Subject: Tape library for our backup systems

Hello,

We supply backup systems to computer builders and to firms with small server rooms. Our customers still change LTO tapes by hand, and nights are lost when nobody does. We need a tape library with a robotic picker that we can sell under our customers' names, about 1,500 a year.

It should hold at least 48 cartridges, with room to add 15 or more later. It ships with two full-height LTO drives (face 146 x 82.6 mm, about 3 kg and 30 W each) and must grow to six. An LTO cartridge measures 102 x 105.4 x 21.5 mm and weighs 0.2 kg; please rate the picker for 0.3 kg. The library must read the 79 mm wide barcode labels itself. Any cartridge should be in any drive within 10 seconds, some 200 times a day for five years.

Some customers stand it beside a desk, others put it in a 19-inch rack (EIA-310). It may take 14U and must pass the 450 mm opening. Depth is at most 800 mm, and mass at most 80 kg with two drives, so that two people can lift it.

Operators must be able to swap at least ten cartridges without opening the main door. Nobody may reach a moving picker, and it must not fall when the power fails. Drives and power supply are changed from the rear without tools, and we want room for a second supply. It runs in office air, 10 to 35 °C, on 100 to 240 V, drawing no more than 400 W as shipped. IEC 62368-1 applies.

We aim for a cost of about 2,800 euros without drives and cartridges. At our volume, large tooling bills would hurt. How you make it, and with whom, is up to you.

Regards,
Purchasing, storage systems

**Design reasoning**

**Fitting 48 cartridges and six drives into 14U**

14U is 622.3 mm. Six drives at a pitch of 89.5 mm take 537 mm of that, so the drives fill one full-height stack at the rear. The cartridges must go round the picker.

The simple alternative is one flat wall with a picker that only moves up, across and in. The inside width is 441 mm. The drive stack takes 191 mm and leaves 250 mm, which is two columns of 124 mm at most. At 18 slots each that gives 36 cartridges, too few.

So the picker turns. Columns stand at its left, at its right and in the door, each with three six-slot magazines: 54 slots. A single slot on top of each cabinet column makes 56. The front right corner stays free for a later column of 18, and its foot pin and head bracket are already there.

**Turning a cartridge inside 441 mm**

A gripper that stops with the label over the swivel axis sweeps a corner radius of √(105.4² + 51²) = 117 mm. Stored cartridges would then start near 120 mm and end at 225 mm, beyond the inner wall at 220.5 mm.

The gripper therefore runs through a channel across a round drum and draws the cartridge back over the axis. With a 122 mm stroke, less 1.8 mm of play at the hooks, the held cartridge sweeps about 99 mm, and the stored faces stand at 100.5 mm. The gap is under 2 mm, so lift and swivel must wait for full retraction, which an optical switch reports. What sheet tolerances and the door's hinge play leave of it has still to be added up.

**One shaft and a strip of sheet**

The carriage climbs a hardened 20 mm shaft on two ball bushings. A second shaft would hold its heading, but would cost two more bushings and careful alignment. The price aim favours an acetal fork running on the 1.5 mm lip of a folded upright. Its 1.7 mm slot gives 0.1 mm of play each way at 85 mm from the shaft, or 0.28 mm at the farther fingertip, up to 240 mm out. The magazines' flared mouths are there to take up such errors.

The carriage is an A356 gravity die casting, bored for bushings and swivel bearings. At 1,500 a year this avoids both a pressure-casting tool and milling a long arm from solid.

**What each axis needs and gets**

*Lift.* Carriage, drum, gripper and payload are estimated at 2.35 kg, or 23 N. The motor gives 0.16 N m; through 4:1 and a belt pulley of 60 mm per turn that is 67 N, rated at 60 N after losses. At 300 mm/s the motor turns at 1,200 rpm of its 2,400. The load puts 0.22 N m on the pulley shaft, and a spring-applied brake of 0.5 N m holds it when power fails.

*Swivel.* The gear motor gives 0.1 N m, and the 16:96 belt makes that 0.6 N m, rated at 0.5. Drum, gripper and cartridge have an inertia of roughly 0.005 kg m². Reaching 180 degrees/s in 0.1 s takes 0.16 N m. Two 6802 bearings carry a hollow axle. Fourteen cores must pass it; twisting them through 330 degrees in 40 mm of bore would soon break them, so a slip ring sits on top.

*Reach.* A motor of 0.04 N m, a 1.5:1 belt and a 6.35 mm lead give 59 N without losses. I rate it at 30 N, against the 6 to 8 N with which a slot should hold its cartridge. At 150 mm/s the motor runs at 2,130 rpm.

*Grip.* A stepper of 0.04 N m swings two hooked acetal fingers at 6.9:1, rated at 0.2 N m. A spring shuts them. The hooks enter the cartridge's side notches by 2.2 mm. At a drive the fingers let go, shut, and push the cartridge home with their noses.

The scanner sits in the drum, 77.5 mm from the labels, where its 54 degree sweep covers 2 × 77.5 × tan 27° = 79 mm.

**Slots that hold without separate springs**

Thirteen and a half thousand magazines a year justify a mould. Each is one piece of PC-ABS, with ribs under the cartridges, two tongues per slot that snap into the side notches, and a corner key that refuses a cartridge put in the wrong way round. It snaps onto two shoulder rivets. The twelve sled rails are moulded too, in ABS.

**Sheet metal for the rest**

Cabinet, columns, brackets and door are laser-cut and folded steel, mostly 1.2 and 1.5 mm. New brackets then need no press tools, which serves the cost aim. The cabinet is galvanised; covers, columns and door are powder-coated. Large panels can't be tumbled, so the cut edges that hands meet are broken by 0.3 mm.

For desk-side use the covers stand on screwed spacers. Without them the body measures 447.6 mm over its rivets. The same threads are meant for rack brackets, which aren't in the model yet.

Each side wall has a service opening of 295 x 405 mm. In a rack no cover hides it and an arm would pass, so a 1 mm plate shuts it, screwed to two strips that are spot-welded behind the wall. The plate lies within the wall's thickness, and its screw heads end 0.1 mm short of the rivets', so the body grows no wider.

**A door that stops the picker**

The door carries the third column. Its upper 12 slots swing out through a hatch by a geared stepper, so operators swap cartridges with the main door locked. A solenoid bolt keeps this station shut until it is released.

The door's lock works an interlock that cuts the motors' 24 V, and a magnetic switch stops the picker while the mail station is open. With the power the lift brake drops in. A hard pull of 100 N on the open door, 428 mm from the hinge, puts 1.5 kN on the stop dowel 28 mm from the pivot, so a steel block is welded in there.

**Plugging in from the rear**

Drive sleds, bay blanks, supply and interface modules slide in, meet blind-mate sockets and are held by thumbscrews. The supply's mains socket is touch-safe. Each drive has its own fan.

An open drive bay would let an arm in to the picker, and an interface module's bay would let fingers in past the right column. The relay that feeds the motors therefore gets its coil current through a loop. It runs through two contacts in each of these eight sockets, and whatever is plugged in bridges them. A sled, blank or interface module opens the loop before it is drawn out by 7 mm, and the motors lose their 24 V. So the picker stands still while a drive is changed. A flat cable hangs in a loop to the carriage, and a ribbon rolls beside the lead nut to the gripper.

**Building and servicing it**

Base pan, upright and floor come first, then bay walls and columns. The finished picker is lowered into its pocket, the shaft is passed through it, and the ceiling follows with the lift drive. Side walls, rear panel, modules and door close the cabinet, and the plates shut the service openings once the cables are plugged in. For service the shaft draws out upward through its top seat once the lid is off and the set screw loosened; this needs over 600 mm of headroom, so a racked unit must come out first. The upper swivel bearing is bonded, so a worn one costs more work than a plain fit would.

**Check against the brief**

- Cartridges: met, 54 in magazines and two single slots. Growth of 18: fittings present, column still to be drawn.
- Two drives: met. Growth to six: all bays are wired, full load to be tested. Six drives with fans and modules take 6 × 31.5 + 12 = 201 W, and the 12 and 5 V rails give 200 W. The sixth drive therefore needs the second supply, for which there is a bay. The drive's data sheet must show how its 30 W splits between the rails: all at 12 V, four drives with fans would already take 10.5 A of the 10 A, and the fourth would need the second supply.
- Exchange within 10 s: two turns of up to 1.6 s, three strokes of 0.8 s and about 1 s of gripping and pushing make some 7 s without acceleration. To be tested.
- Payload of 0.3 kg: the motors suffice, by the sums above; the gripper's droop at full reach is to be tested.
- Labels: to be tested. The sweep is just as wide as the label, which sits 6.5 mm off the cartridge's middle, so the drum must turn about 4 degrees to read it. Nothing is left for tolerances: unless the bars end well inside the label, the scanner needs a wider sweep.
- 14U: met at 621 mm in a rack, with the feet left off; on its feet the unit is 622 mm high, which leaves only 0.3 mm. Opening of 450 mm: met at 447.6 mm without covers, a thin 1.2 mm a side. The door's free edge reaches 232 mm from the centre, so the door must stay in front of the rack's rails. Fixing in the rack: missed, as the model has no brackets for it. They must carry some 100 kg with six drives and 56 cartridges, and fit beside a body that leaves 1.2 mm a side; how has to be worked out.
- Depth of 800 mm: met, 723 mm with the door shut.
- Mass of 80 kg: estimated at 73 kg, to be weighed.
- Swapping ten cartridges: met with 12. The picker stands still meanwhile.
- No access to a moving picker: not fully shown. Door, mail station, drive bays and interface modules are interlocked, and plates shut the service openings. The controller's tray leaves its bay only with its plugs pulled, and the motors' 24 V comes through them. How soon the picker comes to rest is to be tested against the time it takes to reach in. Only the lift has a brake; if swivel or reach runs on too long, it needs one too.
- No fall when the power fails: the brake has 2.3 times the load's torque; to be tested.
- Rear service and second supply bay: met, with thumbscrews and blind-mate sockets. A spare drive must come on its sled, where four screws hold it.
- 400 W as shipped: met. Drives, fans and modules take 75 W and the fused 24 V side at most 120 W, so about 250 W from the mains at 80 percent efficiency.
- 100 to 240 V: met by the supply. 10 to 35 °C: to be tested.
- 200 exchanges a day for five years: 365,000 cycles, to be tested. Brushed motors, slip ring and acetal fork are the parts to watch.
- IEC 62368-1: to be tested. The drum carries motors and wiring, so it is moulded in PC-ABS V0 like the magazines, and not in plain PC. The acetal parts aren't specified as V0; whether they may stay as they are has to be worked out from the standard, and so has whether the sockets' contacts pass as interlock switches.
- Cost: not costed. Eleven injection moulds and the carriage's casting die will weigh on it. Parts and tools have to be priced against the 2,800 euros before any tool is ordered.
- Sale under customers' names: the front is plain between keys and lock, so a badge fits there; it has still to be drawn.

design.py (build123d, millimetres) builds the pieces and their assembly, and ends with product, the parts list, where each made piece names the folder of its shop programs. Its other words: bodies: what moves as one, the first standing still; joins: how the copies of a body hold; joints: a tree, each at 0 in the pose drawn; stops: copies that meet at the end of a range; couples: gears, screws, belts and cables; followers: pushed along until they touch; springs: their two ends; cables: drawn only; order: each copy with the way it comes from, and how far; show: about six seconds of the product at work; limbs: a latch, tab or flap that bends as part of its piece; yearly: how many are made in a year; spec: the ratings, loads, sizes and flows of such a product; drives: what moves each axis; tools: tool points with their payload; unit: two parts of one bought reducer or screw. Part 1 of 5:

FILE: design.py
"""Rack tape library (14U, LTO) with a picker that lifts, swivels, reaches and grips."""

import functools
import math

from build123d import *

# The cabinet's origin lies on the swivel axis; +y points to the drives. Door pieces are drawn shut.

X, Y, Z = Vector(1, 0, 0), Vector(0, 1, 0), Vector(0, 0, 1)
CUT = Mode.SUBTRACT

# Stock and holes
SHEET, THIN, LIGHT, PLATE, THICK = 1.5, 1.2, 1.0, 3.0, 4.0  # each is bent to an inside radius of its thickness
EDGE_BREAK = 0.3  # on the cut edges of panels that a hand meets and that are too large or limp to tumble
BEARING_FIT = 0.01  # N7 seats
RIVET_HOLE, M3_CLEAR, M4_CLEAR, M5_CLEAR, PILOT = 3.2, 3.4, 4.5, 5.5, 2.3
CLINCH_HOLE = {3: 4.2, 4: 5.4}  # self-clinching nuts
STANDOFF_D = {3: 4.2, 4: 7.1, 5: 7.1}
WALL, DRAFT, CAST_DRAFT, PCB = 2.5, 0.5, 1.0, 1.6
CORNER_R, ROOT_R = WALL / 2, 0.6  # in mouldings: between walls, and at the roots of ribs and bosses

# Cabinet: 14U high (622), 481 over the covers' screws; 448 over its rivets without covers and spacers, for the 450 opening of an EIA-310 rack
HALF, COVER_POST = 222, 15
INNER = HALF - SHEET
COVER_HALF = HALF + COVER_POST + THIN
FRONT, REAR, RIM, SILL = -167, 428, 475, -186
PAN, FLOOR, LINTEL, CEILING, TOP = 3, 35, 572, 609, 622
PAN_TOP, CEILING_TOP, BACK = PAN + SHEET, CEILING + SHEET, REAR + SHEET
POST_X, POST_BACK = 189, -150
POCKET_LEFT, POCKET_RIGHT, POCKET_HALF = -112, 110, 100
CEILING_HOLES, CEILING_HOLE_D = [(-78, 2), (48, 64), (40, -52)], 94
BEAM_FRONT, BEAM_BACK, BEAM_BOTTOM = 226, 310, 589
HANGER_Y = -100
COVER_MID, COVER_ROUND = 151.5, 12
SERVICE_OPENING = (100, 395, 170, 575)  # in each wall, behind the side cover
FLOOR_WAY, WALL_WAY = (50, 24), (30, 14)  # cable ways

# LTO cartridge (ECMA-319), magazines and columns
TAPE_W, TAPE_L, TAPE_H, TAPE_EDGE = 102, 105.4, 21.5, 0.5
TAPE_NOTCH, TAPE_CORNER = 76, 6  # from the label to the far flank of the middle notch; the one chamfered corner
TAPE_FACE, MAG_FACE, COLUMN_FACE, COLUMN_BACK, COLUMN_HALF = 100.5, 121, 132, 209.4, 62  # radii from the swivel axis, and half a column's width
MAG_DEPTH, MAG_HALF = COLUMN_BACK - THIN - MAG_FACE, COLUMN_HALF - THIN + 0.07
SLOT_PITCH, SLOTS, MAG_PITCH, MAG_Z, TOP_SLOT_Z, MAIL_MAG_Z = 24.6, 6, 152.4, 86, 543.2, 248.5
SLOT_RIB, SLOT_FLARE, SLOT_LEAD, RIB_LEAD = 1, 1.2, 4, 0.3
MAG_WALL, MAG_INSIDE, MAG_FLOOR = 2.2, TAPE_W / 2 + 1.4, MAG_DEPTH - 1.8
MAG_KEY = TAPE_FACE + TAPE_L - MAG_FACE + TAPE_W / 2 - TAPE_CORNER + 1  # x + y of the key's face
DETENT_ROOT, DETENT_Z, DETENT_W, DETENT_BITE = 25, 11, 10, 1.2  # a tongue in each side wall of a slot
DETENT_X = TAPE_FACE + TAPE_NOTCH - DETENT_BITE - MAG_FACE - 0.1
DETENT_SPAN, SHUT_OFF = (TAPE_W / 2 - DETENT_BITE - 0.6, TAPE_W / 2 + 5), 3.5
MAG_RIVET_R, MAG_RIVET_Z, TOP_RIVET_Z, COLUMN_TOP = 143, 68.5, 14, 569
STUD_D, STUD_L, STUD_SEAT, STUD_BARB = 5, 3.5, 5.1, 0.6  # each magazine snaps on the shoulders of two rivets
CAP_FACE, CAP_HALF, HANGER_Z = COLUMN_FACE - 2 * SHEET, 56, 583
SLOT_WASHER = (3.2, 15, 1)
LEFT, RIGHT, MAIL = 180, 13, 245  # bearings of the columns
TAB_HOLES = [(r, s * 51.5) for r in (142, 175) for s in (-1, 1)]

# Drive bays: full-height 5.25 inch drives (SFF-8551: 146 x 82.6, bottom holes 139.7 x 79.25)
BAY_MID, BAY_HALF, BAY_FRONT, BAY_PITCH, BAYS, FITTED = 14, 95.5, 112, 89.5, 6, 2
DRIVE_W, DRIVE_H, DRIVE_L, DRIVE_FACE, DRIVE_Z = 146, 82.6, 205, 104, 47
SLED_HALF, SLED_TOP = 86, 131
RAIL_Z, RAIL_FRONT, RAIL_L, RAIL_W, RAIL_H, RAIL_GROOVE, RAIL_WALL = 80.5, 112, 274, 34, 8.5, 19, 2
PLATE_HALF, PLATE_Z, PLATE_H = 117, 43.5, 88.7
DRIVE_SLOT = (-55.5, 55.5, 90, 120)
FAN_X, FAN_Z, FAN_HOLES, HANDLE_X, HANDLE_Z, HANDLE_SPAN, SOCKET_X = 54, 79, 50, -15, 112, 76, -18
BAY_BOARD_X, BAY_BOARD_Z, BAY_BOARD_W, BAY_BOARD_H, BAY_BOARD_POST = -75, 58, 20, 47, 30
BAY_BOARD_HOLES = [(7, 8), (7, 39)]
SUPPLY_X, MODULE_X, INLET_Z = -159, 172, 90
SUPPLY_BAYS, SUPPLY_BAY_H, SUPPLY_FRONT, HOST_FRONT, NETWORK_FRONT = (160, 382), 180, 240, 270, 330

# Docks: whatever slides in from the rear mates with a socket
TONGUE_L, TONGUE_SPAN, DOCK_PLUG = 25, (4, 43), (-18, BAY_BOARD_H / 2)  # the board of a sled or blank reaches through the left bay wall
DOCK_X, DOCK_Z, DOCK_FACE = BAY_BOARD_X + DOCK_PLUG[0], BAY_BOARD_Z + DOCK_PLUG[1], 384
DOCK_NOTCH = (BAY_BOARD_Z + TONGUE_SPAN[0] - 1.5, BAY_BOARD_Z + TONGUE_SPAN[1] + 1.5)
DOCK_NOSE, DOCK_TAIL, DOCK_EARS, DOCK_GAP = (19, 6, 12.5), (20, 7, 12), 16, 6  # Micro-Fit 3.0 blind-mate, 12 ways
DOCK_PIN, DOCK_PINS = 0.64, [(3 * (k - 2.5), s * 1.5) for k in range(6) for s in (-1, 1)]
DRAWER_NOSE, DRAWER_TAIL, DRAWER_EARS, DRAWER_Z = (66, 16, 22), (70, 20, 14), 42, 65
BULKHEAD, BULKHEAD_SPAN, MAINS_WAY, HOST_DOCK_Z, NETWORK_DOCK_Z = 228, (-215, -104), (-183, 110), 490, 67.5
SLED_BOARD_SPAN, SLED_BOARD_HOLES = (5, 74), [(-3, 9), (-3, 38), (67, 41), (58, 15)]
SLED_PLUGS = {"power": (33, 5.5), "port": (52, 42.5), "fan": (68, 5)}
CONTROL_X, CONTROL_Y, CONTROL_Z, CONTROL_W, CONTROL_H = 144, 265, 178, 150, 110
CONTROL_HOLES = [(u, v) for u in (5, CONTROL_W - 5) for v in (5, CONTROL_H - 5)]
CONTROL_PLUGS = {"supply": (16, 16), "interlock": (12, 30), "lift": (55, 58), "picker": (14, 72), "home": (12, 82), "panel": (20, 92), "host": (65, 102), "network": (100, 20),
                 "brake": (55, 77), "bays": (122, 8)}

# Lift
LIFT = 466
SHAFT_D, SHAFT_R, ARM = 20, 124, 136  # the shaft's distance and bearing from the swivel axis
SHAFT_TOP, SEAT_D, SEAT_FLANGE, SEAT_BOSS, SEAT_H, SEAT_SCREWS, BUMPER = 618, 56, 3, 30, 11.5, 21, 4
SEAT_BORE, SEAT_GRUB_Z = SHAFT_D + 0.05, 8
BUSH_D, BUSH_L, COLLAR_TOP, SLEEVE_R, CARRIAGE_FACE = 32, 42, 136, 23.8, 63.2  # LM20UU
SLEEVE_FLAT, SLEEVE_FLAT_WAY = 21.5, 42  # passes the sleds' tags with 3.4 of room
ARM_BOTTOM, PARTING = 14, 30
WINDOW = (-117, -73, 81, 105.5)
WINDOW_R, WINDOW_BACK, LUG_FACE, LUG_STOCK, BOARD_FACE, BOARD_GAP = 3.5, 80, 113.3, 1.7, 69.8, 4
GUIDE_Y, UPRIGHT_X, UPRIGHT_Y, FORK_X, FORK_Z, FORK_T, FORK_GAP = 86, -185, 152, -150, 31, 6, 1.7
FORK_TIP, FORK_ROOT, FORK_LEAD_IN = -174, -161, 0.5  # the slot that runs on the upright's lip, and is lowered onto it
BELT_X, BELT_Y, BELT_W, BELT_T, PULLEY_R, IDLER_Z, HEAD_Z = -103, 124, 9, 1.5, 9.2, 23, 581  # 20 teeth, 3 mm pitch; belt 1176
HEAD_X, HEAD_T, HEAD_WEB, MOTOR_Y, PRIMARY_X = -142, 20, 8, 186.6, -116.5  # centres for a belt of 220
HEAD_FRONT, HEAD_STEP, HEAD_BACK, HEAD_BOTTOM = 108, 148, 210, 559
PULLEY_SHAFT_D, PULLEY_SHAFT_END, HEAD_SPACER = 8, BELT_X + 14, (19, 21.8, 4)
MOTOR_SLIDE, BRAKE_D, BRAKE_L, BRAKE_HOLES, BRAKE_STUB, BRAKE_GRUB_X = 1, 44, 24, 19, (6, 16), HEAD_X - 9
CABLE_X, CABLE_Y, CABLE_LOW, CABLE_HIGH, CABLE_T = -153, 108, 72, 322, 1.2  # clamps of the travelling cable
VANE, VANE_BOTTOM = (-137, 80), 10
LIFT_LEAD, LIFT_TEETH, BELT_PITCH, CLAMP_Z = 60, (18, 72), 3, 60
PICKER_BOARD_X, PICKER_BOARD_Z, PICKER_BOARD_W, PICKER_BOARD_H = -114, 45, 44, 94
PICKER_BOARD_HOLES = [(8.5, 15), (8.5, 80)]
PICKER_PLUGS = {"controller": (39, 82), "swivel": (39, 48), "drum": (39, 21), "home": (7, 55)}

# Swivel
SWIVEL = (-93, 237)
DRUM_R, DRUM_BOTTOM, DECK, CHANNEL, DRUM_DRAFT = 88, 52, 85.5, 36.5, 1
DRUM_FLOOR = DRUM_BOTTOM + WALL
STOP_R, STOP_PIN, STOP_PEG = 92, 220, 123
FLAG_DROP = 7  # the spacer between the drum and its home mark
AXLE_D, AXLE_BORE, AXLE_SHOULDER, HUB_R, HUB_SCREWS, HUB_FLANGE = 15, 9, 18, 19.5, 15, 3
BOSS_R, BOSS_TOP, BEARING_LOW, BEARING_D, BEARING_W = 18.5, 40, 22, 24, 5  # 6802
BEARING_SLIP, BOND_GAP = BOSS_TOP - BEARING_LOW - BEARING_W, 0.03  # the bore is tight only at the lower bearing, and F7 above it
AXLE_SPACER = (21, BEARING_D - 0.2, BOSS_TOP - BEARING_LOW - 2 * BEARING_W)
SWIVEL_MOTOR_R, MOTOR_SEAT, MOTOR_LUGS, SWIVEL_TEETH = 58, 33, 24.5, (16, 96)
SLIP_RING_D, SLIP_RING_TOP, SLIP_ROTOR, LEAD_Z = 12.5, 80, (5, 46, 66), 9.5

# Reach and grip
REACH = (-79.5, 46.5)
FRAME_FRONT, FRAME_REAR, FRAME_TOP = -86, 70, 83
FRAME_FLOOR = DRUM_FLOOR + SHEET
SCREW_Y, SCREW_Z, SCREW_D, SCREW_LEAD, ROD_D, ROD_PLAY = 22, 73, 6.35, 6.35, 6, 0.06
REACH_MOTOR_Y, REACH_MOTOR_Z, REACH_TEETH, REACH_BELT_X = -0.35, 70, (16, 24), 75  # centres for a belt of 84
BLOCK_X, BLOCK_L, BLOCK_W, BLOCK_BOTTOM = -24.5, 24, 14, 64
SCREW_SPACER = (4.1, 5.6, 1)
SCANNER_FACE, SCANNER_TOP, SCANNER_BEAM = -23, 84, 81  # 77.5 from the labels, where a sweep of 54 degrees spans their 79
RIBBON_Y, RIBBON_T, RIBBON_CLIPS, RIBBON_TURN = -32.8, 0.6, (-12, -25), -34.2
JAW_LOW, JAW_GAP, PUSHER, HOOK_FACE, HOOK_NOSE = 87.5, 17, -56, -69, -73
JAW_HIGH = JAW_LOW + SHEET + JAW_GAP
JAW_TOP = JAW_HIGH + SHEET
PIVOT_X, PIVOT_Y, EAR_R, FINGER_OUTSIDE, GRIP, GRIP_SHUT = -31, 48, 11.5, 55.5, 6, -5
PIVOT_HOLE, STOP_POST, STOP_ARM_R = STANDOFF_D[3] + 0.15, (-42, -29), 2
MODULE, PINION_TEETH, SECTOR_TEETH, BACKLASH = 0.6, 18, 124, 0.12
PINION_R = MODULE * PINION_TEETH / 2
GRIP_PINION, GRIP_IDLER = (3, 6), (STANDOFF_D[3] + 0.1, JAW_GAP - 0.3)  # bore and face width
PINION_HUB, PINION_SCREW_Z = (9, 7), 9.5
SECTOR_Z, SECTOR_T, SPRING_X, SPRING_Y, SPRING_Z = 92, 3, -43, 14, 98.5
HOOD_FRONT, HOOD_REAR, HOOD_HALF, HOOD_TOP = -51, 4.7, 31, 132.5

# Door and mail station
DOOR_OPEN, HINGE_X, HINGE_Y, DOOR_STOP = 115, -208, -205, 42
BLOCK_SPAN, BLOCK_T, OVERRUN = 20, 6, 3  # each hinge's stop pin runs in a slot
DOOR_SPAN, DOOR_BLOCK_T, DOWEL_D, DOWEL_L = 28, 8, 8, 14
DOOR_HALF, DOOR_FACE, DOOR_EDGE, DOOR_BOTTOM, DOOR_TOP = 220, -220, -176, 13.6, 608.5
DOOR_BACK, FASCIA, FASCIA_WALL, END_BEVEL, HATCH_LIP, WASHER = DOOR_FACE + SHEET, -240, 3, 12, 12, 1.6
PIN_D, PIN_HOLE, PIN_HEAD, PIN_THREAD, PIN_SHOULDER, PIN_TOP = 7.9, 8.15, 12, 7.5, 5.3, 7.2
BAND_Z, GRILLE_Z, GRID, GRID_HOLE, HATCH_LEFT, BUTTON_RECESS, DISPLAY_RECESS = 562, 239, 22.4, 15, -186, 5, 6
MAIL_OPEN, MAIL_X, MAIL_Y, MAIL_STOP = 80, -158, -202, 74
MAIL_MODULE, MAIL_TEETH, MAIL_MESH, MAIL_SECTOR_T, MAIL_MOTOR_Z = 1, (18, 100), 12.6, 2, 571.5
MAIL_SECTOR_SPAN, MAIL_SECTOR_BORE = (5.4, 102.6), 74  # 27 teeth
MAIL_EDGE, MAIL_CLEAR = 18, (30, 249, 550.5)  # the opening's edge stands back where the cartridges swing past
LATCH, LATCH_D, LATCH_BOTTOM, LATCH_STROKE, REED = (-20.5, -202), 6, 555.5, 6, (-51, -204.5)
BRACE_Z, BRACE_RIVET_Z = 200, 210
CARRIER_BOTTOM, CARRIER_TOP, CARRIER_FACE, SHELF_Z = 242.6, 558.4, DOOR_FACE - SHEET, 80
PANEL_X, DISPLAY_Z, KEY_Z, KEY_PITCH, BUTTON_X, BUTTON_Z, LOCK_X, LOCK_Z = 126, 468, 401, 23, 166, 590, 145, 262
PANEL_BOARD_Z, PANEL_BOARD_W, PANEL_BOARD_H, PANEL_POST = 350, 112, 68, 9
PANEL_HOLES = [(u, v) for u in (5, PANEL_BOARD_W - 5) for v in (5, PANEL_BOARD_H - 5)]
PANEL_FACE = DOOR_BACK + THIN
SWITCH_X, SWITCH_Z, SWITCH_TRAVEL = 165, 267, 4
CAM_FACE, CAM_T, CAM_R, CAM_SPREAD = FRONT + 1, 2.5, 40, 16
LEAD_Y, LEAD_LEFT, LEAD_RIGHT, LEAD_TOP = -212, -203, 208, 600.5


# ---------------------------------------------------------------- sketches and features


def polar(r, angle, about=(0, 0)):
    return about[0] + r * math.cos(math.radians(angle)), about[1] + r * math.sin(math.radians(angle))


def outline(*points):
    """A polygon; a third number rounds that corner."""
    clockwise = sum(a[0] * b[1] - a[1] * b[0] for a, b in zip(points, points[1:] + points[:1])) < 0
    with BuildSketch() as s:
        Polygon(*[p[:2] for p in points[::-1 if clockwise else 1]], align=None)
        for r in {p[2] for p in points if len(p) > 2 and p[2]}:
            fillet([v for v in s.vertices() if any(p[2:] == (r,) and math.dist(p[:2], (v.X, v.Y)) < 1e-6 for p in points)], r)
    return s.sketch


def rect(u0, u1, v0, v1, r=0):
    return outline((u0, v0, r), (u1, v0, r), (u1, v1, r), (u0, v1, r))


def rects(w, h, points):
    with BuildSketch() as s:
        with Locations(*points):
            Rectangle(w, h)
    return s.sketch


def discs(d, *points):
    with BuildSketch() as s:
        with Locations(*(points or [(0, 0)])):
            Circle(d / 2)
    return s.sketch


def slots(length, w, points, angle=0):
    with BuildSketch() as s:
        with Locations(*points):
            SlotOverall(length, w, rotation=angle)
    return s.sketch


def arc_slot(about, r, start, sweep, w):
    with BuildSketch() as s:
        SlotArc(Edge.make_three_point_arc(*(polar(r, start + sweep * k / 2, about) for k in range(3))), w)
    return s.sketch


def hull(a, ra, b, rb):
    """Two circles and the tangents between them."""
    way, spread = math.degrees(math.atan2(b[1] - a[1], b[0] - a[0])), math.degrees(math.acos((ra - rb) / math.dist(a, b)))
    with BuildSketch() as s:
        with BuildLine():
            ThreePointArc(polar(ra, way + spread, a), polar(ra, way + 180, a), polar(ra, way - spread, a))
            Line(polar(ra, way - spread, a), polar(rb, way - spread, b))
            ThreePointArc(polar(rb, way - spread, b), polar(rb, way, b), polar(rb, way + spread, b))
            Line(polar(rb, way + spread, b), polar(ra, way + spread, a))
        make_face()
    return s.sketch


def gear(teeth, about, first, count=None, module=MODULE):
    """Involute teeth of 20 degrees, the first one pointing along `first`; `count` of them make a sector."""
    pitch = module * teeth / 2
    base, root, tip = pitch * math.cos(math.radians(20)), pitch - 1.25 * module, pitch + module
    involute = lambda r: math.tan(a := math.acos(min(base / r, 1))) - a
    half = lambda r: math.degrees((math.pi * module / 2 - BACKLASH) / (2 * pitch) + involute(pitch) - involute(r))
    start = max(base, root)
    flank, gap = [start, (start + tip) / 2, tip], 360 / teeth
    with BuildSketch() as s:
        with BuildLine():
            for k in range(count or teeth):
                mid = first + k * gap
                for side in (-1, 1):
                    ThreePointArc(*(polar(r, mid + side * half(r), about) for r in flank))
                    if start > root:
                        Line(polar(root, mid + side * half(root), about), polar(start, mid + side * half(root), about))
                Line(polar(tip, mid - half(tip), about), polar(tip, mid + half(tip), about))
                if k + 1 != count:
                    Line(polar(root, mid + half(root), about), polar(root, mid + gap - half(root), about))
            if count:
                Polyline(polar(root, mid + half(root), about), polar(4, first + 90, about), polar(4, first - 70, about), polar(root, first - half(root), about))
        make_face()
    return s.sketch


def prism(axis, start, end, sketch, mode=Mode.ADD, draft=0):
    """Extrudes a sketch along x, y or z; it is drawn in the other two axes, and narrows toward the end by the draft."""
    plane = {"x": Plane.YZ.offset(start), "y": Plane.XZ.offset(-start), "z": Plane.XY.offset(start)}[axis]
    way = {"x": X, "y": Y, "z": Z}[axis] * math.copysign(1, end - start)
    faces = [f if f.normal_at().dot(way) > 0 else -f for f in (plane * sketch).faces()]
    extrude(faces, abs(end - start), dir=way, taper=draft, mode=mode)


def round_hollow(p, way, r=CORNER_R):
    """Rounds every edge of a hollow but those of its mouth, which looks along `way`."""
    fillet(p.edges() - p.faces().sort_by(Axis((0, 0, 0), way))[-1].edges(), r)


def pocket(axis, start, end, sketch, draft, r=CORNER_R):
    """A moulded pocket, from its mouth to its floor, with its inside corners rounded."""
    with BuildPart() as p:
        prism(axis, start, end, sketch, draft=draft)
        round_hollow(p, {"x": X, "y": Y, "z": Z}[axis] * (start - end), r)
    return p.part


def fold(axis, points, start, end, t=SHEET):
    """A strip of sheet, bent at the given corners; the metal lies to the left of the line."""
    corners = [Vector(*p) for p in points]
    lefts = [Z.cross(b - a).normalized() for a, b in zip(corners, corners[1:])]
    near, far = [], []
    for k, p in enumerate(corners):
        a, b = lefts[max(k - 1, 0)], lefts[min(k, len(lefts) - 1)]
        turn, q = round(a.cross(b).Z, 6), p + (a + b) * (t / (1 + a.dot(b)))
        near.append((p.X, p.Y, 2 * t if turn > 0 else t if turn else 0))
        far.append((q.X, q.Y, t if turn > 0 else 2 * t if turn else 0))
    prism(axis, start, end, outline(*near, *far[::-1]))


def break_edges(p, size):
    """Sweeps a chamfer along the cut edges on both sides of a sheet; the fasteners' holes stay square."""
    if not size:
        return
    sides = p.faces().sort_by(SortBy.AREA)[-2:]
    for side in sides:  # each side runs on through its bends
        straight = side.edges().filter_by(GeomType.LINE)
        sides += [f for f in p.faces() if f not in sides and any(e in straight and f.normal_at(e @ 0.5).dot(side.normal_at(e @ 0.5)) > 0.999 for e in f.edges())]
    edges, chamfers = [e for side in sides for e in side.edges()], []
    for side in sides:
        for e in side.edges().filter_by(lambda e: edges.count(e) == 1 and not (e.is_closed and e.radius < 4)):
            up = side.normal_at(e @ 0)
            section = Wire.make_polygon([e @ 0 + (up * a + (e % 0).cross(up) * b) * size for a, b in ((0.5, -1.5), (-1.5, 0.5), (0.5, 0.5))])
            chamfers.append(Solid.sweep(Face(section), e, is_frenet=True))
    add(chamfers, mode=CUT)


def spin(*profile):
    """Revolves a profile of (radius, z) about z."""
    revolve((Plane.XZ * outline(*profile)).faces(), Axis.Z)


def seats(way, points):
    """Places for fasteners: on the face under the head, with z pointing out of the work."""
    return [Location(Plane(origin=p, z_dir=way)) for p in points]


def sunk(places, depth):
    """The same places, deeper in the work and facing the other way: where the nuts sit."""
    return [p * Pos(0, 0, -depth) * Rot(180, 0, 0) for p in places]


def each(frames, places):
    return [f * p for f in frames for p in places]


def holes(places, d, depth=6, mode=CUT):
    with Locations(*places):
        Cylinder(d / 2, depth, align=(Align.CENTER, Align.CENTER, Align.MAX), mode=mode)


def cable_ways(places, size):
    for place in places:
        extrude((place * slots(*size, [(0, 0)])).faces(), -SHEET, mode=CUT)


def ports(places, tail):
    """Cut-outs for the tails of sockets."""
    for place in places:
        extrude((place * rects(tail[0] + 0.4, tail[1] + 0.4, [(0, 0)])).faces(), -SHEET, mode=CUT)


def tapped(places, d, depth):
    """Blind threads, drilled three pitches deeper."""
    holes(places, d, depth)
    holes(places, d - PITCH[d], depth + 3 * PITCH[d])


PITCH = {3: 0.5, 4: 0.7, 5: 0.8}

# ---------------------------------------------------------------- places

SHAFT = polar(SHAFT_R, ARM)
SWIVEL_MOTOR = polar(SWIVEL_MOTOR_R, ARM)
SIDES = (-1, 1)
COLUMNS = [Rot(0, 0, LEFT), Rot(0, 0, RIGHT)]
STATION = Rot(0, 0, MAIL)
DOOR = Pos(HINGE_X, HINGE_Y) * Rot(0, 0, -DOOR_OPEN) * Pos(-HINGE_X, -HINGE_Y)
BAY = [Pos(0, 0, k * BAY_PITCH) for k in range(BAYS)]
SLEDS, BLANKS = BAY[:FITTED], BAY[FITTED:]
COVERS = [Pos(0, COVER_MID) * Rot(0, 0, turn) for turn in (180, 0)]
RAILS = [b * Location(Plane((BAY_MID + s * BAY_HALF, RAIL_FRONT + RAIL_L / 2, RAIL_Z), Y, -s * X)) for s in SIDES for b in BAY]
SEATS = [Pos(*SHAFT, PAN_TOP) * Rot(0, 0, 135), Pos(*SHAFT, CEILING - SEAT_FLANGE)]
MAG_LEVELS = [MAG_Z + k * MAG_PITCH for k in range(3)]
MAIL_LEVELS = [MAIL_MAG_Z + k * MAG_PITCH for k in range(2)]
SLOT_LEVELS = [z + WALL + k * SLOT_PITCH for z in MAG_LEVELS for k in range(SLOTS)]
SLOT_DROP = (MAG_FACE - TAPE_FACE) * math.tan(math.radians(DRAFT))  # the ribs rise toward the back by their draft
TAPES = [COLUMNS[0] * Pos(TAPE_FACE, 0, z - SLOT_DROP) * Rot(0, -DRAFT, 0) for z in SLOT_LEVELS[:2:-1]]
MAIL_SHELVES = [Pos(MAIL_X, MAIL_Y, CARRIER_BOTTOM - WASHER), Pos(MAIL_X, MAIL_Y, CARRIER_TOP + WASHER + 0.4) * Rot(0, 180, 0)]


def both_sides(x, points):
    return [p for s in SIDES for p in seats(s * X, [(s * x, *q) for q in points])]


def ears(span):
    return [Pos(s * span, 0, SHEET) for s in SIDES]


def magazine_rivets(levels):
    return [p for s in SIDES for p in seats(s * Y, [(MAG_RIVET_R, s * COLUMN_HALF, z) for z in levels])]


# Cabinet
FEET = [Pos(s * 190, y, PAN) for s in SIDES for y in (-130, 395)]
BASE_RIVETS = both_sides(HALF, [(y, 19) for y in (-130, 130, 390)])
SILL_RIVETS = seats(Z, [(97.5 * k, -179, PAN_TOP + SHEET) for k in range(-2, 3)])
POCKET_RIVETS = seats(Z, [(x, y, PAN_TOP + SHEET) for x, y in ((0, -POCKET_HALF - 11), (POCKET_RIGHT + 11, 0), (40, POCKET_HALF + 11), (POCKET_LEFT - 11, -70), (POCKET_LEFT - 11, 30))])
UPRIGHT_RIVETS = seats(Z, [(UPRIGHT_X - 10, y, PAN_TOP + SHEET) for y in (102, 136)])
BAY_FLOOR_RIVETS = seats(Z, [(BAY_MID + s * (BAY_HALF + 12), y, FLOOR + SHEET) for s in SIDES for y in (175, 412)])
REAR_RIVETS = both_sides(HALF, [(443, z) for z in (60, 310, 560)])
EAVE_RIVETS = both_sides(HALF, [(y, 597) for y in (-130, 130, 390)])
BAY_TOP_RIVETS = seats(Z, [(BAY_MID + s * (BAY_HALF + 12), y, CEILING_TOP) for s in SIDES for y in (230, 400)])
UPRIGHT_TOP_RIVETS = seats(Z, [(UPRIGHT_X - 10, y, CEILING_TOP) for y in (102, 136)])
CAP_TOP = seats(Z, [(165, s * 35, CEILING_TOP) for s in SIDES])
BULKHEAD_RIVETS, BULKHEAD_TOP_RIVETS = (seats(Z, [(SUPPLY_X + s * 35, BULKHEAD + 10, z) for s in SIDES]) for z in (FLOOR + SHEET, CEILING_TOP))
ROOF_RIVETS = BAY_TOP_RIVETS + UPRIGHT_TOP_RIVETS + each(COLUMNS, CAP_TOP) + BULKHEAD_TOP_RIVETS
BEAM_RIVETS = seats(Z, [(BAY_MID + s * 60, y, CEILING_TOP) for s in SIDES for y in (BEAM_FRONT - 9, BEAM_BACK + 9)])
HANGER_RIVETS = seats(Z, [(x, HANGER_Y - 12, CEILING_TOP) for x in (55, 103)])
HANGER_SCREWS = seats(-Y, [(83, HANGER_Y - SHEET, HANGER_Z)])
KEEPER_SCREWS = seats(-X, [(CAP_FACE - THIN, 0, HANGER_Z)])
CAP_RIVETS = seats(X, [(COLUMN_BACK, s * 25, 586) for s in SIDES])
COLUMN_RIVETS = seats(Z, [(*p, FLOOR + THIN) for p in TAB_HOLES])
MAGAZINE_STUDS, TOP_SLOT_RIVETS = magazine_rivets([z + MAG_RIVET_Z for z in MAG_LEVELS]), magazine_rivets([TOP_SLOT_Z + TOP_RIVET_Z])
RAIL_HOLES = seats(-Z, [(s * 110, s * 13.2, -SHEET) for s in SIDES])
RAIL_SCREWS = each(RAILS, RAIL_HOLES)
LID_SCREWS = seats(-Y, [(x, FRONT - THIN, 600) for x in (-122, 20, 162)]) + seats(Y, [(s * 210, RIM + THIN, 608) for s in SIDES])
COVER_HOLES = seats(X, [(COVER_HALF, s * 251.5, z) for s in SIDES for z in (110, 510)])
COVER_SCREWS = each(COVERS, COVER_HOLES)
COVER_POSTS = [p * Pos(0, 0, HALF - COVER_HALF) for p in COVER_SCREWS]
SERVICE_PLATES = [Pos(0, 247.5, 372.5) * Rot(0, 0, turn) for turn in (180, 0)]  # on the centres of the service openings
SERVICE_STRIPS = each(SERVICE_PLATES, [Rot(turn, 0, 0) for turn in (180, 0)])
SERVICE_HOLES = seats(X, [(INNER + LIGHT, a * 139, b * 115) for a in SIDES for b in SIDES])
SERVICE_SCREWS = each(SERVICE_PLATES, SERVICE_HOLES)
HINGE_SCREWS = seats(Z, [(-155, y, FLOOR + THICK) for y in (-148, -82)] + [(-196, y, CEILING_TOP + PLATE) for y in (-150, -124)])
COLUMN_FOOT_SCREWS = seats(Z, [(x, y, FLOOR + PLATE) for x, y in ((144, -155), (176, -134))])
LOCATING_PIN = Pos(152, -116, FLOOR)
FLOOR_WAYS = [Pos(*p, FLOOR) * Rot(0, 0, 90) for p in ((-150, 195), (175, 195), (-202, -118), (200, -110))]
UPRIGHT_WAYS = [Location(Plane((x, UPRIGHT_Y - SHEET, z), along, -Y)) for x, z, along in ((-160, 350, X), (-166, 25, Z))]
BULKHEAD_WAY = [Location(Plane((MAINS_WAY[0], BULKHEAD, MAINS_WAY[1]), X, Y))]
BAY_THUMBS = seats(Y, [(BAY_MID + s * (PLATE_HALF - 10), BACK + SHEET, PLATE_Z + PLATE_H / 2 - s * 25) for s in SIDES])
SUPPLY_THUMBS = seats(Y, [(SUPPLY_X, BACK + SHEET, z) for z in (150, 350, 372, 572)])
MODULE_THUMBS = seats(Y, [(MODULE_X, BACK + SHEET, z) for z in (96, 117, 350, 372, 572)])
THUMBS = each(BAY, BAY_THUMBS) + SUPPLY_THUMBS + MODULE_THUMBS
INLET_SCREWS = seats(Y, [(SUPPLY_X + s * 20, BACK + 2, INLET_Z) for s in SIDES])
EARTH_STUD = seats(-Y, [(-120, BACK, 60)])
CONTROL_PLANE = Location(Plane((CONTROL_X + 8, CONTROL_Y, CONTROL_Z), Y, X))
CONTROL_POSTS = each([CONTROL_PLANE], [Pos(*p, -8) for p in CONTROL_HOLES])
CONTROL_SCREWS = each([CONTROL_PLANE], [Pos(*p, PCB) for p in CONTROL_HOLES])

# Docks
SUPPLY_LEVELS = [Pos(0, 0, z - SUPPLY_BAYS[0]) for z in SUPPLY_BAYS]
SUPPLY_SHELF_HOLES = seats(Y, [(SUPPLY_X + s * 26, BULKHEAD + SHEET, SUPPLY_BAYS[0] - 12) for s in SIDES])
DRAWERS = [Location(Plane((SUPPLY_X, BULKHEAD, z + DRAWER_Z), X, Y)) for z in SUPPLY_BAYS]
SUPPLY_RIVETS = each(SUPPLY_LEVELS, SUPPLY_SHELF_HOLES) + each(DRAWERS, ears(DRAWER_EARS))
BAY_DOCKS = each(BAY, [Location(Plane((DOCK_X, DOCK_FACE, DOCK_Z), Z, Y))])
DOCK_STRIP_RIVETS = seats(X, [(BAY_MID - BAY_HALF, DOCK_FACE - 12, RAIL_Z + 44 + k * BAY_PITCH) for k in (0, 2, 4)])
MODULE_DOCKS = [Location(Plane((MODULE_X, y - DOCK_GAP, z), X, Y)) for y, z in ((NETWORK_FRONT, NETWORK_DOCK_Z), (HOST_FRONT, HOST_DOCK_Z))]
MODULE_LEVELS = [Pos(q.position - MODULE_DOCKS[0].position) for q in MODULE_DOCKS]
MODULE_DOCK_HOLES = seats(-X, [(BAY_MID + BAY_HALF, NETWORK_FRONT - DOCK_GAP - y, NETWORK_DOCK_Z - 16.5) for y in (14, 32)])
DOCK_RIVETS = each(BAY_DOCKS + MODULE_DOCKS, ears(DOCK_EARS)) + DOCK_STRIP_RIVETS + each(MODULE_LEVELS, MODULE_DOCK_HOLES)

# Sled and blank, in the lowest bay
DRIVE_SCREWS = seats(-Z, [(BAY_MID + s * 69.85, DRIVE_FACE + y, DRIVE_Z - LIGHT) for s in SIDES for y in (52.4, 131.65)])
RUNNERS = [Location(Plane((BAY_MID + s * SLED_HALF, 250, RAIL_Z), Y, s * X)) for s in SIDES]
RUNNER_HOLES = [Pos(s * 100, 0, 4) for s in SIDES]
RUNNER_RIVETS = each(RUNNERS, RUNNER_HOLES)
SLED_RIVETS = seats(Y, [(BAY_MID + s * (SLED_HALF - 9), BACK + SHEET, z) for s in SIDES for z in (62, 115)])
FAN_SCREWS = seats(Y, [(FAN_X + a * FAN_HOLES / 2, BACK + SHEET + 1.5, FAN_Z + b * FAN_HOLES / 2) for a in SIDES for b in SIDES])
HANDLE_SCREWS = seats(-Y, [(HANDLE_X + s * HANDLE_SPAN / 2, BACK, HANDLE_Z) for s in SIDES])
SOCKETS = [Location(Plane((SOCKET_X, BACK, z), X, Y)) for z in (62, 86)]
SOCKET_SCREWS = each(SOCKETS, [Pos(s * 28.5, 0, SHEET) for s in SIDES])
TAG_SCREWS = seats(-Y, [(-65, DRIVE_FACE - 2, z) for z in (60, 92)])
GUIDE_RIVETS = seats(Y, [(-66, BACK + SHEET, z) for z in (55, 121)])
BAY_BOARD_PLANE = Location(Plane((BAY_BOARD_X, BACK + SHEET - BAY_BOARD_POST, BAY_BOARD_Z), X, -Y))
BAY_BOARD_POSTS = each([BAY_BOARD_PLANE], [Pos(*p, -BAY_BOARD_POST) for p in BAY_BOARD_HOLES])
BAY_BOARD_SCREWS = each([BAY_BOARD_PLANE], [Pos(*p, PCB) for p in BAY_BOARD_HOLES])
SLED_BOARD_POSTS = each([BAY_BOARD_PLANE], [Pos(*p, -BAY_BOARD_POST) for p in SLED_BOARD_HOLES])
SLED_BOARD_SCREWS = each([BAY_BOARD_PLANE], [Pos(*p, PCB) for p in SLED_BOARD_HOLES])
DOCK_PLUGS = each(BAY, [BAY_BOARD_PLANE * Pos(*DOCK_PLUG, PCB) * Rot(0, 0, 90)])

# Lift
SEAT_HOLES = [Pos(s * SEAT_SCREWS, 0, SEAT_FLANGE) for s in SIDES]
SEAT_BOLTS = each(SEATS[:1], SEAT_HOLES) + sunk(each(SEATS[1:], SEAT_HOLES), SEAT_FLANGE)
SEAT_NUTS = sunk(SEAT_BOLTS, SEAT_FLANGE + SHEET)
SEAT_GRUB = seats(-Y, [(0, -SEAT_BOSS / 2, SEAT_GRUB_Z)])
SHAFT_SCREW = each(SEATS[1:], SEAT_GRUB)
HEAD_SCREWS = seats(Z, [(x, y, CEILING_TOP) for x, y in ((HEAD_X + 10, 114), (HEAD_X + 10, 142), (HEAD_X + 4, 205))])
LIFT_AXIS, MOTOR_AXIS, IDLER_AXIS = (Location(Plane((0, y, z), Y, X)) for y, z in ((BELT_Y, HEAD_Z), (MOTOR_Y, HEAD_Z), (BELT_Y, IDLER_Z)))
LIFT_MOTOR_HOLES = [polar(14, 90 * k) for k in range(4)]
LIFT_MOTOR_SCREWS = each([MOTOR_AXIS], [Pos(*p, HEAD_X + HEAD_WEB) for p in LIFT_MOTOR_HOLES])
BRAKE_POINTS = [polar(BRAKE_HOLES, a) for a in (60, 240)]
BRAKE_SCREWS = sunk(each([LIFT_AXIS], [Pos(*p, HEAD_X) for p in BRAKE_POINTS]), BRAKE_L)
TENSION_SCREWS = seats(-Y, [(-127, UPRIGHT_Y - SHEET - PLATE, z) for z in (44, 76)])
IDLER_SCREW = [IDLER_AXIS * Pos(0, 0, BELT_X + 7)]
CLAMP_SCREWS = seats(Y, [(BELT_X + s * 8, LUG_FACE + BELT_T + THIN, CLAMP_Z) for s in SIDES])
BUSH_SCREWS = seats(-Y, [(SHAFT[0], SHAFT[1] - BUSH_D / 2 - 6, z) for z in (73, 125)])
FORK_SCREWS = seats(Z, [(FORK_X, GUIDE_Y + s * 6, FORK_Z + FORK_T + SHEET) for s in SIDES])
CABLE_CLAMPS = [Location(Plane((CABLE_X, y, z), X, way)) for y, z, way in ((CABLE_Y, CABLE_LOW, Y), (UPRIGHT_Y - SHEET, CABLE_HIGH, -Y))]
CABLE_CLAMP_HOLE = [Pos(9, 0, 3.5)]
CABLE_CLAMP_SCREWS = each(CABLE_CLAMPS, CABLE_CLAMP_HOLE)
PICKER_BOARD_PLANE = Location(Plane((PICKER_BOARD_X, BOARD_FACE + BOARD_GAP, PICKER_BOARD_Z), -X, Y))
PICKER_BOARD_SCREWS = each([PICKER_BOARD_PLANE], [Pos(*p, PCB) for p in PICKER_BOARD_HOLES])

# Swivel, reach and grip
MOTOR_FRAME = Pos(*SWIVEL_MOTOR, MOTOR_SEAT) * Rot(0, 0, ARM)
MOTOR_PLATE_HOLES = [Pos(0, s * MOTOR_LUGS, SHEET) for s in SIDES]
SWIVEL_MOTOR_HOLES = [Pos(s * 11, 0, SHEET) for s in SIDES]
MOTOR_PLATE_SCREWS, SWIVEL_MOTOR_SCREWS = each([MOTOR_FRAME], MOTOR_PLATE_HOLES), each([MOTOR_FRAME], SWIVEL_MOTOR_HOLES)
STOP_PIN_HOLE = seats(-Z, [(*polar(STOP_R, STOP_PIN), 42)])
FINGER_PIVOTS = seats(Z, [(PIVOT_X, s * PIVOT_Y, JAW_HIGH) for s in SIDES])
HUB_BOLTS = seats(Z, [(*polar(HUB_SCREWS, a), FRAME_FLOOR) for a in (60, 180, 300)])
HUB_SCREW_SEATS = [q * Pos(0, 0, SHEET) for q in HUB_BOLTS]  # on the slip ring's flange
LEAD_CLIPS = [Location(Plane((*at, ARM_BOTTOM), (*polar(1, way), 0), -Z)) for at, way in ((polar(24, 166), 166), ((-71.5, 39.5), 132))]  # hold the drum's lead under the arm
SCREW_AXIS, ROD_AXIS, REACH_AXIS = (Location(Plane((0, y, z), Y, X)) for y, z in ((-SCREW_Y, SCREW_Z), (SCREW_Y, SCREW_Z), (REACH_MOTOR_Y, REACH_MOTOR_Z)))
SCREW_BEARINGS = seats(-X, [(FRAME_FRONT, -SCREW_Y, SCREW_Z)]) + seats(X, [(FRAME_REAR, -SCREW_Y, SCREW_Z)])
ROD_SCREWS = seats(-X, [(FRAME_FRONT, SCREW_Y, SCREW_Z)]) + seats(X, [(FRAME_REAR, SCREW_Y, SCREW_Z)])
REACH_MOTOR_SCREWS = seats(X, [(FRAME_REAR, REACH_MOTOR_Y + s * 9.5, REACH_MOTOR_Z) for s in SIDES])
SCANNER_SCREWS = seats(Z, [(-34, s * 8, FRAME_FLOOR + 2.5) for s in SIDES])
GUARD_SCREWS = seats(Z, [(66.5, s * 50, DECK + THIN) for s in SIDES])
CLIP_FRAME = Rot(0, 0, -8)
CLIP_SCREWS = each([CLIP_FRAME], seats(X, [(DRUM_R - (z - DRUM_BOTTOM) * math.tan(math.radians(DRUM_DRAFT)), 0, z) for z in (59, 71)]))
SENSOR_ON_PLATE = Pos(14, 19, SHEET) * Rot(0, 0, -70)
SENSORS = [Pos(VANE[0] + 9, VANE[1], PAN_TOP) * Rot(0, 0, 180), MOTOR_FRAME * SENSOR_ON_PLATE, Pos(54, SCREW_Y + 1, FRAME_FLOOR)]
SENSOR_SCREWS = [p * Pos(0, 0, 2.5) for p in SENSORS]
FLAG_SCREW = seats(-Z, [(-73, 21, DRUM_BOTTOM - FLAG_DROP)])  # its head is the swivel's home mark
BLOCK_SCREWS = seats(Z, [(BLOCK_X + a * 6, s * SCREW_Y, JAW_LOW + SHEET) for s in SIDES for a in SIDES])
TAPE_SENSOR_SCREW = seats(Z, [(PUSHER + 5, 5, JAW_LOW + SHEET + 2.5)])
RIBBON_SEATS = [Pos(RIBBON_CLIPS[0], RIBBON_Y, DRUM_FLOOR), Pos(RIBBON_CLIPS[1], RIBBON_Y, JAW_LOW) * Rot(180, 0, 0)]
SCREW_END = seats(-X, [(FRAME_FRONT - 1, -SCREW_Y, SCREW_Z)])[0]  # on the front bearing's inner ring
SCREW_CLIP_X = REACH_BELT_X + 3.85
POST_POINTS = [(x, s * y) for x, y in ((PIVOT_X, PIVOT_Y), (STOP_POST[0], -STOP_POST[1]), (-14, 29)) for s in SIDES]
JAW_POSTS = seats(Z, [(*p, JAW_LOW) for p in POST_POINTS + [(PIVOT_X, PINION_R)]])
JAW_SCREWS = seats(Z, [(*p, JAW_TOP) for p in POST_POINTS])
GRIP_AXIS = (PIVOT_X, -PINION_R)
GRIP_MOTOR_SCREWS = seats(Z, [(*polar(21, a, GRIP_AXIS), JAW_TOP + 0.8) for a in (135, 315)])
HOOD_SCREWS = seats(X, [(HOOD_REAR, s * 12, 97) for s in SIDES])
SET_SCREWS = [(LIFT_AXIS, 3.5, PRIMARY_X), (LIFT_AXIS, 3.5, BELT_X + 10), (MOTOR_AXIS, 2, PRIMARY_X - 8), (Pos(*SWIVEL_MOTOR), 2, 38), (SCREW_AXIS, 2, REACH_BELT_X)]
SET_SCREWS = [axis * Pos(0, flat + 4, at) * Rot(-90, 0, 0) for axis, flat, at in SET_SCREWS]
PINION_PLACE, PINION_HOLE = Pos(*GRIP_AXIS, SECTOR_Z - 1), seats(Y, [(0, PINION_HUB[0] / 2, PINION_SCREW_Z)])
PINION_SCREWS = each([REACH_AXIS], seats(Y, [(0, 4, REACH_BELT_X)])) + each([PINION_PLACE], seats(Y, [(0, 4, PINION_SCREW_Z)])) + each([LIFT_AXIS], seats(Y, [(0, 5.5, BRAKE_GRUB_X)]))

# Door, shut
DOOR_PINS = seats(-Z, [(HINGE_X, HINGE_Y, DOOR_BOTTOM)]) + seats(Z, [(HINGE_X, HINGE_Y, DOOR_TOP)])
MAIL_PINS = seats(-Z, [(MAIL_X, MAIL_Y, CARRIER_BOTTOM)]) + seats(Z, [(MAIL_X, MAIL_Y, CARRIER_TOP)])
DOOR_STOPS = seats(-Z, [(*polar(DOOR_SPAN, DOOR_STOP, (HINGE_X, HINGE_Y)), DOOR_BOTTOM)])
MAIL_STOPS = seats(-Z, [(*polar(BLOCK_SPAN, MAIL_STOP, (MAIL_X, MAIL_Y)), CARRIER_BOTTOM)])
HINGE_BLOCKS = [Pos(HINGE_X, HINGE_Y, DOOR_BOTTOM + SHEET) * Rot(0, 0, DOOR_STOP), Pos(MAIL_X, MAIL_Y, CARRIER_BOTTOM + SHEET) * Rot(0, 0, MAIL_STOP)]
BLOCK_HOLES = seats(-Z, [(x, 0, 0) for x in (0, BLOCK_SPAN)])
DOOR_BLOCK_HOLES = seats(-Z, [(x, 0, 0) for x in (0, DOOR_SPAN)])
MAIL_MOTOR = polar(MAIL_MODULE * sum(MAIL_TEETH) / 2, MAIL_MESH, (MAIL_X, MAIL_Y))
MAIL_MOTOR_SCREWS = seats(Z, [(MAIL_MOTOR[0] + s * 21, MAIL_MOTOR[1], MAIL_MOTOR_Z + 0.8) for s in SIDES])
MAIL_BRACKET_SCREWS = seats(Y, [(x, DOOR_BACK + SHEET, 586) for x in (MAIL_MOTOR[0] - 25, MAIL_MOTOR[0] + 25, -3)])
LATCH_SCREWS = seats(Z, [(LATCH[0] + s * 14, LATCH[1], MAIL_MOTOR_Z + SHEET) for s in SIDES])
REED_SCREWS = seats(-Z, [(REED[0] + s * 7, REED[1] + 7, MAIL_MOTOR_Z - SHEET - 2.5) for s in SIDES])
MAIL_SENSOR = Pos(-120, -207, MAIL_MOTOR_Z - SHEET) * Rot(0, 0, 48) * Rot(180, 0, 0)  # sees the sector as soon as the station opens
MAIL_SENSOR_SCREW = [MAIL_SENSOR * Pos(0, 0, 2.5)]
SECTOR_RIVETS = seats(Z, [(*polar(43, a, (MAIL_X, MAIL_Y)), CARRIER_TOP + MAIL_SECTOR_T) for a in (64, 92)])
DOOR_CLIPS = [Location(Plane((x, DOOR_BACK, z), along, Y)) for x, z, along in ((LEAD_LEFT, 150, Z), (LEAD_LEFT, 420, Z), (60, LEAD_TOP, X), (LEAD_RIGHT, 480, Z), (LEAD_RIGHT, 360, Z))]
POST_CLIP = Location(Plane((-POST_X, -156.5, 52), Y, X))  # holds the door cable on the cabinet's side of the hinge
MAIL_SHELF_HOLES = seats(-Y, [(s * 12, DOOR_FACE - MAIL_Y, -20) for s in SIDES])
MAIL_SHELF_RIVETS = each(MAIL_SHELVES, MAIL_SHELF_HOLES)
SHELF_RIVETS = seats(-Y, [(x, DOOR_FACE, SHELF_Z - 13) for x in (-135, -70, -5)])
LOW_COLUMN_RIVETS = seats(Z, [(*p, SHELF_Z + THIN) for p in TAB_HOLES])
MAIL_COLUMN_RIVETS = seats(-Z, [(*p, CARRIER_BOTTOM) for p in TAB_HOLES]) + seats(Z, [(*p, CARRIER_TOP) for p in TAB_HOLES])
LOW_STUDS, MAIL_STUDS = magazine_rivets([MAG_Z + MAG_RIVET_Z]), magazine_rivets([z + MAG_RIVET_Z for z in MAIL_LEVELS])
TIE_COLUMN_RIVETS = seats(Y, [(r, COLUMN_HALF + SHEET, BRACE_RIVET_Z) for r in (170, 188)])
TIE_RIVETS, BRACE_RIVETS = (seats(-Y, [(x, DOOR_FACE - SHEET, BRACE_RIVET_Z) for x in xs]) for xs in ((-14, 0), (-180, -90, 90, 180)))
BAND_BOSSES = [(-206, 575), (-60, 590.5), (200, 590.5)]
GRILLE_BOSSES = [(s * 204, z) for s in SIDES for z in (35, 220)]
PANEL_BOSSES = [(x, z) for x in (42, 204) for z in (300, 545)]
STILE_BOSSES = [(-206, z) for z in (270, 530)]
HATCH_BOSSES = [(x, z) for x in (-120, -10) for z in (280, 520)]
FASCIA_SCREWS = seats(Y, [(x, DOOR_BACK, z) for x, z in BAND_BOSSES + GRILLE_BOSSES + PANEL_BOSSES + STILE_BOSSES])
HATCH_SCREWS = seats(Y, [(x, DOOR_FACE, z) for x, z in HATCH_BOSSES])

PANEL_SCREWS = seats(Y, [(PANEL_X + s * 50, PANEL_FACE, z) for s in SIDES for z in (338, 520)])
PANEL_PLANE = Location(Plane((PANEL_X - PANEL_BOARD_W / 2, PANEL_FACE - PANEL_POST, PANEL_BOARD_Z), X, -Y))
PANEL_POSTS = each([PANEL_PLANE], [Pos(*p, -PANEL_POST) for p in PANEL_HOLES])
PANEL_BOARD_SCREWS = each([PANEL_PLANE], [Pos(*p, PCB) for p in PANEL_HOLES])
KEY_POINTS = [(PANEL_BOARD_W / 2 + (k - 1.5) * KEY_PITCH, KEY_Z - PANEL_BOARD_Z) for k in range(4)]
KEYS = each([PANEL_PLANE], [Pos(*p, PCB) for p in KEY_POINTS])
DISPLAY_PLANE = Location(Plane((PANEL_X, PANEL_FACE - 4, DISPLAY_Z), X, -Y))
DISPLAY_HOLES = [(a * 54, b * 36) for a in SIDES for b in SIDES]
DISPLAY_POSTS = each([DISPLAY_PLANE], [Pos(*p, -4) for p in DISPLAY_HOLES])
DISPLAY_SCREWS = each([DISPLAY_PLANE], [Pos(*p, PCB) for p in DISPLAY_HOLES])
LOCK, BUTTON = (Location(Plane((x, DOOR_FACE, z), X, -Y)) for x, z in ((LOCK_X, LOCK_Z), (BUTTON_X, BUTTON_Z)))


# ---------------------------------------------------------------- cabinet


def make_base_pan():
    with BuildPart() as p:
        fold("y", [(-INNER, 30), (-INNER, PAN), (INNER, PAN), (INNER, 30)], FRONT + 3, REAR - 1)
        prism("z", PAN, PAN_TOP, outline((3 - INNER, SILL, 3), (INNER - 3, SILL, 3), (INNER - 3, FRONT + 5), (3 - INNER, FRONT + 5)))
        holes(BASE_RIVETS + SILL_RIVETS + POCKET_RIVETS + UPRIGHT_RIVETS, RIVET_HOLE)
        holes(SEAT_BOLTS[:2] + SENSOR_SCREWS[:1], CLINCH_HOLE[3])
    return p.part


def make_floor(edge_break=EDGE_BREAK):
    edge = INNER - SHEET
    with BuildPart() as p:
        fold("y", [(edge, 10), (edge, FLOOR), (-edge, FLOOR), (-edge, 10)], FRONT + 3, REAR - 1)
        fold("x", [(POST_BACK, FLOOR), (FRONT, FLOOR), (FRONT, PAN_TOP + SHEET), (SILL, PAN_TOP + SHEET)], 3 - edge, edge - 3)
        opening = outline((POCKET_LEFT, -POCKET_HALF, 3), (POCKET_RIGHT, -POCKET_HALF, 3), (POCKET_RIGHT, POCKET_HALF, 3), (-58, POCKET_HALF, 2), (-58, 110, 2), (-80, 110, 2),
                          (-80, UPRIGHT_Y + 5, 3), (-206, UPRIGHT_Y + 5, 3), (-206, COLUMN_HALF, 3), (POCKET_LEFT - 4, COLUMN_HALF, 2), (POCKET_LEFT, 55, 2))
        prism("z", FLOOR - SHEET, FLOOR, opening, CUT)
        prism("z", FLOOR - SHEET, FLOOR, discs(4, (-121, 0), (-89, -146)), CUT)
        cable_ways(FLOOR_WAYS, FLOOR_WAY)
        holes(BASE_RIVETS + SILL_RIVETS + BAY_FLOOR_RIVETS + BULKHEAD_RIVETS + each(COLUMNS, COLUMN_RIVETS), RIVET_HOLE)
        holes(HINGE_SCREWS[:2], CLINCH_HOLE[4])
        holes(COLUMN_FOOT_SCREWS, CLINCH_HOLE[3])
        break_edges(p, edge_break)
    return p.part


def make_pocket_wall():
    top, y, x = FLOOR - SHEET - 0.3, POCKET_HALF, POCKET_RIGHT
    with BuildPart() as p:
        fold("z", [(-25, y), (x, y), (x, -y), (POCKET_LEFT, -y)], PAN_TOP + 3, top)
        fold("x", [(y, 20), (y, PAN_TOP), (y + 18, PAN_TOP)], 20, 60)
        fold("y", [(x, 20), (x, PAN_TOP), (x + 18, PAN_TOP)], -20, 20)
        fold("x", [(-y - 18, PAN_TOP), (-y, PAN_TOP), (-y, 20)], -20, 20)
        holes(POCKET_RIVETS[:3], RIVET_HOLE)
    return p.part


def make_pocket_angle():
    with BuildPart() as p:
        fold("y", [(POCKET_LEFT - 18, PAN_TOP), (POCKET_LEFT, PAN_TOP), (POCKET_LEFT, FLOOR - SHEET - 0.3)], 1 - POCKET_HALF, 55)
        holes(POCKET_RIVETS[3:], RIVET_HOLE)
    return p.part


def side_wall(side, edge_break):
    with BuildPart() as p:
        prism("x", INNER, HALF, rect(FRONT + 3, RIM - 3, PAN, TOP - THIN))
        fold("z", [(POST_X, POST_BACK), (POST_X, FRONT), (HALF, FRONT), (HALF, POST_BACK)], FLOOR + 1, LINTEL - 1)
        fold("z", [(HALF, RIM - 20), (HALF, RIM), (HALF - 20, RIM)], PAN, TOP - 4)
        prism("y", RIM - SHEET, RIM, rect(HALF - 25, HALF - 13, -5, 590, 2), CUT)  # lets the rear modules pass
        prism("y", RIM - SHEET, RIM, discs(3, *((HALF - 8, 27 + 185 * k) for k in range(4))), CUT)
        prism("y", FRONT, FRONT + SHEET, discs(7, (204, 562), (204, 46)), CUT)
        prism("x", INNER, HALF, rect(*SERVICE_OPENING, 12), CUT)
        if side < 0:
            mirror(about=Plane.YZ, mode=Mode.REPLACE)
        holes(BASE_RIVETS + REAR_RIVETS + EAVE_RIVETS, RIVET_HOLE)
        holes(COVER_POSTS, CLINCH_HOLE[4])  # their nuts take the covers' spacers, or the brackets of a rack kit
        holes(LID_SCREWS[3:], PILOT)
        break_edges(p, edge_break)
    return p.part


def make_left_wall(edge_break=EDGE_BREAK):
    return side_wall(-1, edge_break)


def make_right_wall(edge_break=EDGE_BREAK):
    return side_wall(1, edge_break)


def make_ceiling():
    with BuildPart() as p:
        fold("y", [(INNER, 588), (INNER, CEILING_TOP), (-INNER, CEILING_TOP), (-INNER, 588)], FRONT + 3, REAR - 0.5)
        fold("x", [(POST_BACK, CEILING_TOP), (FRONT, CEILING_TOP), (FRONT, LINTEL), (FRONT + 15, LINTEL)], 3 - INNER, INNER - 3)
        prism("z", CEILING, CEILING_TOP, discs(CEILING_HOLE_D, *CEILING_HOLES), CUT)
        prism("z", CEILING, CEILING_TOP, discs(SEAT_BOSS + 0.3, SHAFT), CUT)
        holes(EAVE_RIVETS + ROOF_RIVETS + BEAM_RIVETS + HANGER_RIVETS, RIVET_HOLE)
        holes(SEAT_BOLTS[2:], CLINCH_HOLE[3])
        holes(HEAD_SCREWS, M4_CLEAR)
        holes(HINGE_SCREWS[2:], CLINCH_HOLE[4])
        holes(LID_SCREWS[:3], PILOT)
    return p.part


def make_ceiling_beam():
    front, back, low = BEAM_FRONT + SHEET, BEAM_BACK - SHEET, BEAM_BOTTOM + SHEET
    with BuildPart() as p:
        fold("x", [(back + 17, CEILING), (back, CEILING), (back, low), (front, low), (front, CEILING), (front - 17, CEILING)], BAY_MID - BAY_HALF + 1, BAY_MID + BAY_HALF - 1)
        holes(BEAM_RIVETS, RIVET_HOLE)
    return p.part


def make_column_hanger():
    """Takes the head of the optional front column."""
    with BuildPart() as p:
        fold("x", [(HANGER_Y, 568), (HANGER_Y, CEILING), (HANGER_Y - 20, CEILING)], 42, 116)
        prism("y", HANGER_Y - SHEET, HANGER_Y, outline((42, 568), (110, 568), (42, 578)), CUT)
        holes(HANGER_RIVETS, RIVET_HOLE)
        holes(HANGER_SCREWS, CLINCH_HOLE[4])
    return p.part
